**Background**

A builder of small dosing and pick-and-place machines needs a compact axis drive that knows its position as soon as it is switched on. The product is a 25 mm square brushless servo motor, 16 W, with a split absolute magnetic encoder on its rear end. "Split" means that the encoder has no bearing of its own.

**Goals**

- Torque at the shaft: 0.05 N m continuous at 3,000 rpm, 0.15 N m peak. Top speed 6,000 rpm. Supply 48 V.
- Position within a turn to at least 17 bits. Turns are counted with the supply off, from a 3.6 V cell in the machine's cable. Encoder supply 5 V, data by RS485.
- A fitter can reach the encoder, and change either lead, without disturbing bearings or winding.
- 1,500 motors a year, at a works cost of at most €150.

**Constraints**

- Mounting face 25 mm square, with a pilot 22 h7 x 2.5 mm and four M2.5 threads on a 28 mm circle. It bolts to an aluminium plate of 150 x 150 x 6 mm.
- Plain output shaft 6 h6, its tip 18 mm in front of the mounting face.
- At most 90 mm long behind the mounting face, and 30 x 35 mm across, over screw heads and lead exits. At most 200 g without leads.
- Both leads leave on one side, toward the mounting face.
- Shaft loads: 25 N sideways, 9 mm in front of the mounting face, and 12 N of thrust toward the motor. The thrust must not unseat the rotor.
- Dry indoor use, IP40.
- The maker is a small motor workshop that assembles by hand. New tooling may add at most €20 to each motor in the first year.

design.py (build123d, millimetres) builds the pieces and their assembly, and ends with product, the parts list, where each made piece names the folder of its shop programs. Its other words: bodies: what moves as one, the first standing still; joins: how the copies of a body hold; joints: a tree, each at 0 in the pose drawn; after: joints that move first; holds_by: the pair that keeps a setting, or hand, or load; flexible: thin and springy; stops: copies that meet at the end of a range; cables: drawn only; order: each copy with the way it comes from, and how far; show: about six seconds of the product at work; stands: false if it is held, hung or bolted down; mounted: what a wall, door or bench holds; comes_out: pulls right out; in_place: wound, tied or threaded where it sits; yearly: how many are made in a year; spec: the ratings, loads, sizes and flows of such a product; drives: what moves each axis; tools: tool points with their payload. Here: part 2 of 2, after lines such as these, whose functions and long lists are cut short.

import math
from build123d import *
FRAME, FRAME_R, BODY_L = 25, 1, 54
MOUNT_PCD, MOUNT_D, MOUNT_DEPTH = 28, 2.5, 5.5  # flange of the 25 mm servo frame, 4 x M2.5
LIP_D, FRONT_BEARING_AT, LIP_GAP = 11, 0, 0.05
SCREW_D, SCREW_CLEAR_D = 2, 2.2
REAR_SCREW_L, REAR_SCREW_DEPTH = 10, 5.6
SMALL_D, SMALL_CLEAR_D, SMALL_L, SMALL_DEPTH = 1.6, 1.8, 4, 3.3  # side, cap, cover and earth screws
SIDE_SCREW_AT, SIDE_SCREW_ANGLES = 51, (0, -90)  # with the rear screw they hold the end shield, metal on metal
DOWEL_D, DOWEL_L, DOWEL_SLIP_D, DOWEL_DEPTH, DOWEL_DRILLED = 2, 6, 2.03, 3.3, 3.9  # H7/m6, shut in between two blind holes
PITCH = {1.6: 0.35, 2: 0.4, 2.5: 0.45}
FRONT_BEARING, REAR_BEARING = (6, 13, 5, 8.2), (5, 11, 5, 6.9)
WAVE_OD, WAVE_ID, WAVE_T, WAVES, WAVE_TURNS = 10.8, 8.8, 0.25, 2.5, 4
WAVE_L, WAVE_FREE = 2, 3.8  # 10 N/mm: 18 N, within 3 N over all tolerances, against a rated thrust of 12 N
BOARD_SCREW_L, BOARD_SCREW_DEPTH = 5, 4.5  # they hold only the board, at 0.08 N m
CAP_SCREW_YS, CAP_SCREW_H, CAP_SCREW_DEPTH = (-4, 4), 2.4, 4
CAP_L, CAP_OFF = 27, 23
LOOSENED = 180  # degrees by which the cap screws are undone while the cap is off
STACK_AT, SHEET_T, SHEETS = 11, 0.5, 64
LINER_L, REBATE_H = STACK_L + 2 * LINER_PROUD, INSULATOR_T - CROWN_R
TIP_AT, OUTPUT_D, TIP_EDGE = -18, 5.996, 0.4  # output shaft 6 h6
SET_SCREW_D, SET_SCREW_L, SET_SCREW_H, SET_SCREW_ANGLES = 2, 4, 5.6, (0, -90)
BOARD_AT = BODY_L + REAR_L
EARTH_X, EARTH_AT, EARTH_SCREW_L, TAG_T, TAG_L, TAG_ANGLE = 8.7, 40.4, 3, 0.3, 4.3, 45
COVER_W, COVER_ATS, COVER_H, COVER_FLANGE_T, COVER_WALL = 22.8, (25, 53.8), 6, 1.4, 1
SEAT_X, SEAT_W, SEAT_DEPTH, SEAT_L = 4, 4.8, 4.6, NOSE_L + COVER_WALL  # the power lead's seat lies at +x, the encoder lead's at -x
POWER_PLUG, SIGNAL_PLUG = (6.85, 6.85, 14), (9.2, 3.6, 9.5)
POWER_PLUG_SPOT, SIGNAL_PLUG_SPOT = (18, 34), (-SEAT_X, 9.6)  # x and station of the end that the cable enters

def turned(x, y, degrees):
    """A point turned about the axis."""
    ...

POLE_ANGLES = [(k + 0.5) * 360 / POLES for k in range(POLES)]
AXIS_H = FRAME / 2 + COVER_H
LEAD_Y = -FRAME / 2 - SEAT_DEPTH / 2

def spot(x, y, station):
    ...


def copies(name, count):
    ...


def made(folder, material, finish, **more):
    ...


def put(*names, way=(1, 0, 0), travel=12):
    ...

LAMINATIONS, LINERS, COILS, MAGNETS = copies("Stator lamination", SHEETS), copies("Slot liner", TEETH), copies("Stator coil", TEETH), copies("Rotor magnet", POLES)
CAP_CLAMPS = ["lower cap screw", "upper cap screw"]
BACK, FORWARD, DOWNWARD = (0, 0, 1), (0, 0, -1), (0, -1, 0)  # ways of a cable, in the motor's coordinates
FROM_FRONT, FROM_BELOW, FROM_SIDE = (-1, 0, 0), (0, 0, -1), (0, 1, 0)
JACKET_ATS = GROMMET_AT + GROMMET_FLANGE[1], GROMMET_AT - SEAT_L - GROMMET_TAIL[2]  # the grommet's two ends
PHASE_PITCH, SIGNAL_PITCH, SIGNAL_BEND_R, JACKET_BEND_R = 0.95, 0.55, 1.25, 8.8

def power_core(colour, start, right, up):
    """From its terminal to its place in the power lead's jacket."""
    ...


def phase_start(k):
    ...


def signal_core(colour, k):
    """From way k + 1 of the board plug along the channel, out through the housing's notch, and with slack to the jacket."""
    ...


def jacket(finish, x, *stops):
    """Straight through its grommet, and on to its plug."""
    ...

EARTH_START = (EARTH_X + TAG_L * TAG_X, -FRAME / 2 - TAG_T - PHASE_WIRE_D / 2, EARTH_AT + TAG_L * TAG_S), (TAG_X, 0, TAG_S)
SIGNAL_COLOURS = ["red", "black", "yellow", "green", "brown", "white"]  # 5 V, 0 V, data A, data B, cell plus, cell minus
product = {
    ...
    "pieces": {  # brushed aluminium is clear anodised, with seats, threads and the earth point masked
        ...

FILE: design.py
        "Shield washer": made("shield_washer", "steel DC01", "blackened steel"),
        "Hub": made("hub", "aluminium 6061-T6", "#8fa388 anodised aluminium"),
        "Hub ring": made("hub_ring", "stainless steel 303", "polished stainless steel"),
        "Encoder board": made("encoder_board", "FR4", "#5f8062 plastic"),
        "Shield ring": made("shield_ring", "free-cutting steel 11SMnPb30", "#7c9480 paint"),
        "Grommet": made("grommet", "rubber NBR", "black rubber"),
        "Stator coil": {"bought": "enamelled copper wire 0.25 mm, class F, 34 turns, 0.94 ohm", "material": "copper", "finish": "copper", "grams": 1.2},
        "Rotor magnet": {"bought": "neodymium loaf magnet N42SH 4.2 x 1.5 x 33, R3.2", "material": "neodymium", "finish": "nickel", "grams": 1.3},
        "Magnet sleeve": {"bought": "thin-wall drawn tube 11.4 x 0.1, 37 long, stainless 316L", "material": "stainless steel 316", "finish": "stainless steel", "grams": 1.05},
        "Sensor magnet": {"bought": "MAGNET 6x2.5", "finish": "nickel"},  # N35H, poled across its diameter
        "Front bearing outer": {"bought": "BEARING 686"},  # ordered as 686 ZZ P5 C3
        "Front bearing inner": {"bought": "BEARING 686"},
        "Rear bearing outer": {"bought": "BEARING 685"},  # ordered as 685 ZZ P5 C3
        "Rear bearing inner": {"bought": "BEARING 685"},
        "Snap ring": {"bought": "snap ring for bores SB 13", "material": "spring steel", "finish": "blackened steel", "grams": 0.4, "flexible": True},
        "Wave spring": {"bought": f"crest-to-crest wave spring {WAVE_OD} x {WAVE_ID} x {WAVE_T}, {WAVE_TURNS} turns, free height {WAVE_FREE}, 18 N at {WAVE_L}",
                        "material": "stainless spring steel 301", "finish": "stainless steel", "grams": 0.24, "flexible": True},
        "Dowel": {"bought": f"ISO2338 {DOWEL_D}x{DOWEL_L}"},
        "Rear screw": {"bought": f"ISO4762 M{SCREW_D}x{REAR_SCREW_L}", "finish": "stainless steel"},
        "Corner screw": {"bought": f"ISO7045 M{SCREW_D}x{BOARD_SCREW_L}", "finish": "stainless steel"},
        **{name: {"bought": f"ISO7045 M{SMALL_D}x{SMALL_L}", "finish": "stainless steel"} for name in ("Side screw", "Cover screw", "Cap screw")},
        "Earth screw": {"bought": f"ISO4762 M{SMALL_D}x{EARTH_SCREW_L}", "finish": "stainless steel"},
        "Set screw": {"bought": f"ISO4026 M{SET_SCREW_D}x{SET_SCREW_L}", "finish": "stainless steel"},
        "Earth tag": {"bought": "locking ring terminal M1.6, AWG 26", "material": "brass", "finish": "tin", "grams": 0.04},  # its eye is toothed
        "Angle chip": {"bought": "magnetic angle sensor MT6835, TSSOP-16, 3.3 V", "finish": "black plastic", "grams": 0.06},  # 21 bits, which the processor filters to 23
        "Processor": {"bought": "microcontroller STM32L031G6U, QFN-28, 3.3 V", "finish": "black plastic", "grams": 0.03},
        "Capacitor": {"bought": "tantalum capacitor 10 uF 16 V, case 3216", "finish": "black plastic", "grams": 0.03},
        "Board socket": {"bought": "connector JST SUR, 6 ways, 0.5 A", "material": "PA6", "finish": "#d8d2c0 plastic", "grams": 0.05},
        "Board plug": {"bought": "connector JST SUR, 6 ways, 0.5 A", "material": "PA6", "finish": "white plastic", "grams": 0.03},
        "Ring socket": {"bought": "connector with friction lock, 3 ways, 1.5 mm pitch, 3 A 100 V", "material": "PA6", "finish": "#d8d2c0 plastic", "grams": 0.1},
        "Ring plug": {"bought": "connector with friction lock, 3 ways, 1.5 mm pitch, 3 A 100 V", "material": "PA6", "finish": "white plastic", "grams": 0.08},
        "Power plug": {"bought": "latching plug, 4 ways, 3 mm pitch, 5 A 250 V", "material": "PA6", "finish": "black plastic", "grams": 0.9},
        "Encoder plug": {"bought": "latching plug, 6 ways, 1.25 mm pitch, 1 A 50 V", "material": "PA6", "finish": "white plastic", "grams": 0.4},
    },
    "bodies": {
        "frame": ["Housing-1"],
        "rotor": ["Shaft-1", *MAGNETS, "Magnet sleeve-1", *copies("Balance ring", 2), "Front bearing inner-1", "Rear bearing inner-1",
                  "Hub-1", "Hub ring-1", "Sensor magnet-1", *copies("Set screw", 2)],
        "cap": ["Cap-1"],
        **{name: [copy] for name, copy in zip(CAP_CLAMPS, copies("Cap screw", 2))},
    },
    "joins": [
        *[[a, b, "glue"] for a, b in zip(LAMINATIONS, LAMINATIONS[1:])],  # bonding varnish, baked under pressure
        *[[a, "Housing-1", "glue"] for a in LAMINATIONS],  # retaining compound
        *[[a, LAMINATIONS[0], "glue"] for a in [*LINERS, "End insulator-1"]],
        ["End insulator-2", LAMINATIONS[-1], "glue"],
        *[[a, "End insulator-2", "glue"] for a in COILS],
        *[[a, "Connection ring-1", "solder"] for a in [*COILS, "Ring socket-1"]],
        ["Front bearing outer-1", "Housing-1", "glue"],  # retaining compound; it sets while the wave spring holds the ring against the snap ring
        ["Snap ring-1", "Housing-1", "snap"],
        *[[a, "Shaft-1", "glue"] for a in [*MAGNETS, *copies("Balance ring", 2)]],
        *[["Magnet sleeve-1", a, "glue"] for a in copies("Balance ring", 2)],
        *[[a, "Shaft-1", "press"] for a in ["Front bearing inner-1", "Rear bearing inner-1"]],
        ["Shield washer-1", "Rear housing-1", "glue"],
        ["Hub ring-1", "Hub-1", "glue"],
        *[[a, "Hub-1", "glue"] for a in copies("Set screw", 2)],  # thread lock; the other screws carry a locking patch
        ["Sensor magnet-1", "Hub-1", "glue"],
        ["Shield ring-1", "Encoder board-1", "glue"],
        *[[a, "Encoder board-1", "solder"] for a in ["Angle chip-1", "Processor-1", "Board socket-1", *copies("Capacitor", 2)]],
    ],
    "joints": [
        {"name": "shaft", "type": "hinge", "on": "frame", "moves": "rotor", "at": spot(0, 0, FRONT_BEARING_AT + FRONT_BEARING[2] / 2), "axis": [1, 0, 0]},
        {"name": "cap", "type": "slide", "on": "frame", "moves": "cap", "at": spot(0, 0, BOARD_AT), "axis": [1, 0, 0], "range": [-CAP_OFF, 0], "comes_out": True,
         "holds_by": ["Cap screw-1", "Cap-1"]},
        # The cap screws are only slackened; turned further they would come out
        *[{"name": name, "type": "screw", "on": "frame", "moves": name, "at": spot(FRAME / 2, y, BODY_L + CAP_SCREW_H), "axis": [0, -1, 0],
           "pitch": PITCH[SMALL_D], "range": [0, LOOSENED], "after": {"cap": -CAP_OFF}} for name, y in zip(CAP_CLAMPS, CAP_SCREW_YS)],
    ],
    "stops": [{"joint": "cap", "at": -CAP_OFF, "between": ["Cap-1", "Housing-1"]},
              *[{"joint": name, "at": LOOSENED, "between": [copy, "Cap-1"]} for name, copy in zip(CAP_CLAMPS, copies("Cap screw", 2))]],
    # 102 turns a phase link 9.3 mWb; with three pole pairs that is 0.059 N m for 1 A rms, and 0.056 hot. Direct drive, no brake.
    # Rated torque loses 7 W in the copper, 9 W hot, and holds with the flange on a cooling plate of 150 x 150 x 6.
    "drives": [{"joint": "shaft", "by": [LAMINATIONS[SHEETS // 2], MAGNETS[0]], "rated": 0.05, "peak": 0.15, "speed": 6000 * 6, "brake": False}],
    "tools": [{"on": "Shaft-1", "at": spot(0, 0, TIP_AT / 2), "payload_kg": 2.5}],  # the radial load of 25 N on the shaft
    # Rails, all from the servo drive in its own cabinet, whose stop circuit cuts the three phases:
    #   U, V, W   24 to 48 V, 0.9 A rms rated, 2.7 A rms peak: power plug, power lead, ring socket, connection ring, nine coils in star
    #   earth     power plug, power lead, tag on the housing
    #   5 V       0.06 A: encoder plug, encoder lead, board socket; regulated to 3.3 V for angle chip, processor and transceiver
    #   3.6 V     under 0.1 mA, from the cell in the extension cable: same lead,
    #             through a resistor and a diode that bar charging; keeps processor and turn latches alive
    #   RS485     2.5 Mbit/s, position and turn count to the drive: same lead
    "cables": [
        power_core("red", phase_start(0), -1, 1),
        power_core("white", phase_start(1), -1, -1),
        power_core("blue", phase_start(2), 1, -1),
        power_core("green", EARTH_START, 1, 1),
        jacket("black rubber", SEAT_X, ((SEAT_X + JACKET_BEND_R, LEAD_Y, JACKET_ATS[1] - JACKET_BEND_R), (1, 0, 0)),
               ((SEAT_X + 2 * JACKET_BEND_R, LEAD_Y, JACKET_ATS[1]), BACK), ((POWER_PLUG_SPOT[0], POWER_PLUG[1] / 2 - AXIS_H, POWER_PLUG_SPOT[1]), BACK)),
        *[signal_core(colour, k) for k, colour in enumerate(SIGNAL_COLOURS)],
        jacket("grey rubber", -SEAT_X, ((SIGNAL_PLUG_SPOT[0], SIGNAL_PLUG[1] / 2 - AXIS_H, SIGNAL_PLUG_SPOT[1]), FORWARD)),
    ],
    "order": [
        {"group": "ring", "steps": [{"put": ["Connection ring-1"]}, put("Ring socket-1", way=FROM_FRONT)]},
        {"group": "stator", "steps": [
            {"put": LAMINATIONS[:1]}, *[put(a, travel=3) for a in LAMINATIONS[1:]], put(*LINERS, travel=LINER_L + 2),
            put("End insulator-1", way=FROM_FRONT), put("End insulator-2"), *[{"put": [a], "in_place": "wound"} for a in COILS], put("@ring")]},
        {"group": "rotor", "steps": [
            {"put": ["Shaft-1"]}, put("Balance ring-1", way=FROM_FRONT, travel=32),
            *[put(a, way=(0, *turned(1, 0, angle))) for a, angle in zip(MAGNETS, POLE_ANGLES)],
            put("Balance ring-2", travel=22), put("Magnet sleeve-1", travel=56), put("Rear bearing inner-1", "Rear bearing outer-1", travel=14)]},
        {"group": "end shield", "steps": [  # grease keeps the spring at the bottom of its seat
            {"put": ["Rear housing-1"]}, put("Shield washer-1"), put("Wave spring-1", way=FROM_FRONT)]},
        {"group": "hub", "steps": [
            {"put": ["Hub-1"]}, put("Hub ring-1"), put("Sensor magnet-1"),
            *[put(a, way=(0, *turned(1, 0, angle))) for a, angle in zip(copies("Set screw", 2), SET_SCREW_ANGLES)]]},
        {"group": "board", "steps": [
            {"put": ["Encoder board-1"]}, put("Angle chip-1", "Board socket-1", way=FROM_FRONT), put("Processor-1", *copies("Capacitor", 2)), put("Shield ring-1")]},
        {"put": ["Housing-1"]},
        put("Front bearing outer-1", "Front bearing inner-1", way=FROM_FRONT),
        put("Snap ring-1", way=FROM_FRONT),
        put("@stator", travel=52),  # the tongue runs into its notch, which clocks the stator
        put("@rotor", travel=75),  # on a guide, with the front bearing's inner ring backed by a sleeve
        put("Dowel-1"),
        put("@end shield", travel=16),
        put("Rear screw-1", travel=22),
        *[put(a, way=(0, *turned(1, 0, angle))) for a, angle in zip(copies("Side screw", 2), SIDE_SCREW_ANGLES)],
        put("@hub", travel=14),
        put("@board"),
        put(*copies("Corner screw", 2)),
        put(*copies("Cap screw", 2), way=FROM_SIDE),
        # The motor is now shut. Each lead comes finished; its inner plug goes in first, while its grommet is still free
        put("Board plug-1", way=FROM_BELOW),  # a bead of silicone then tacks its cores into their channel
        put("Ring plug-1", way=FROM_FRONT, travel=5),
        put("Earth tag-1", way=FROM_BELOW),
        put("Earth screw-1", way=FROM_BELOW),
        put(*copies("Grommet", 2), way=FROM_BELOW),
        put("Lead cover-1", way=FROM_BELOW),
        put(*copies("Cover screw", 2), way=FROM_BELOW),
        put("Power plug-1", "Encoder plug-1", way=FROM_BELOW),  # they come crimped on their leads
        put("Cap-1"),
    ],
    "show": [
        {"move": {"shaft": 450}, "seconds": 1.5},
        {"move": {"shaft": 270}, "seconds": 0.7},
        {"move": {"shaft": 1350}, "seconds": 1.2, "steady": True},
        {"move": {"cap": -CAP_OFF}, "seconds": 1.1},
        {"move": dict.fromkeys(CAP_CLAMPS, LOOSENED), "seconds": 0.4},
        {"move": {"shaft": 2520}, "seconds": 1.2, "steady": True},
    ],
    "stands": False,
    "mounted": ["Housing-1"],
    "spec": {
        "grams": 175,
        "size": [BODY_L + CAP_OFF + CAP_L - TIP_AT, None, FRAME + COVER_H],
        "volts": 48,
        "watts": 16,
        "mates": [["Housing-1", f"PCD {MOUNT_PCD}"]],
        "loads": [{"on": "Shaft-1", "newtons": 25, "way": [0, 0, -1], "at": spot(0, 0, TIP_AT / 2)},
                  {"on": "Shaft-1", "newtons": 12, "way": [1, 0, 0], "at": spot(0, 0, TIP_AT)},
                  {"joint": "shaft", "newton_metres": 0.15}],
    },
}
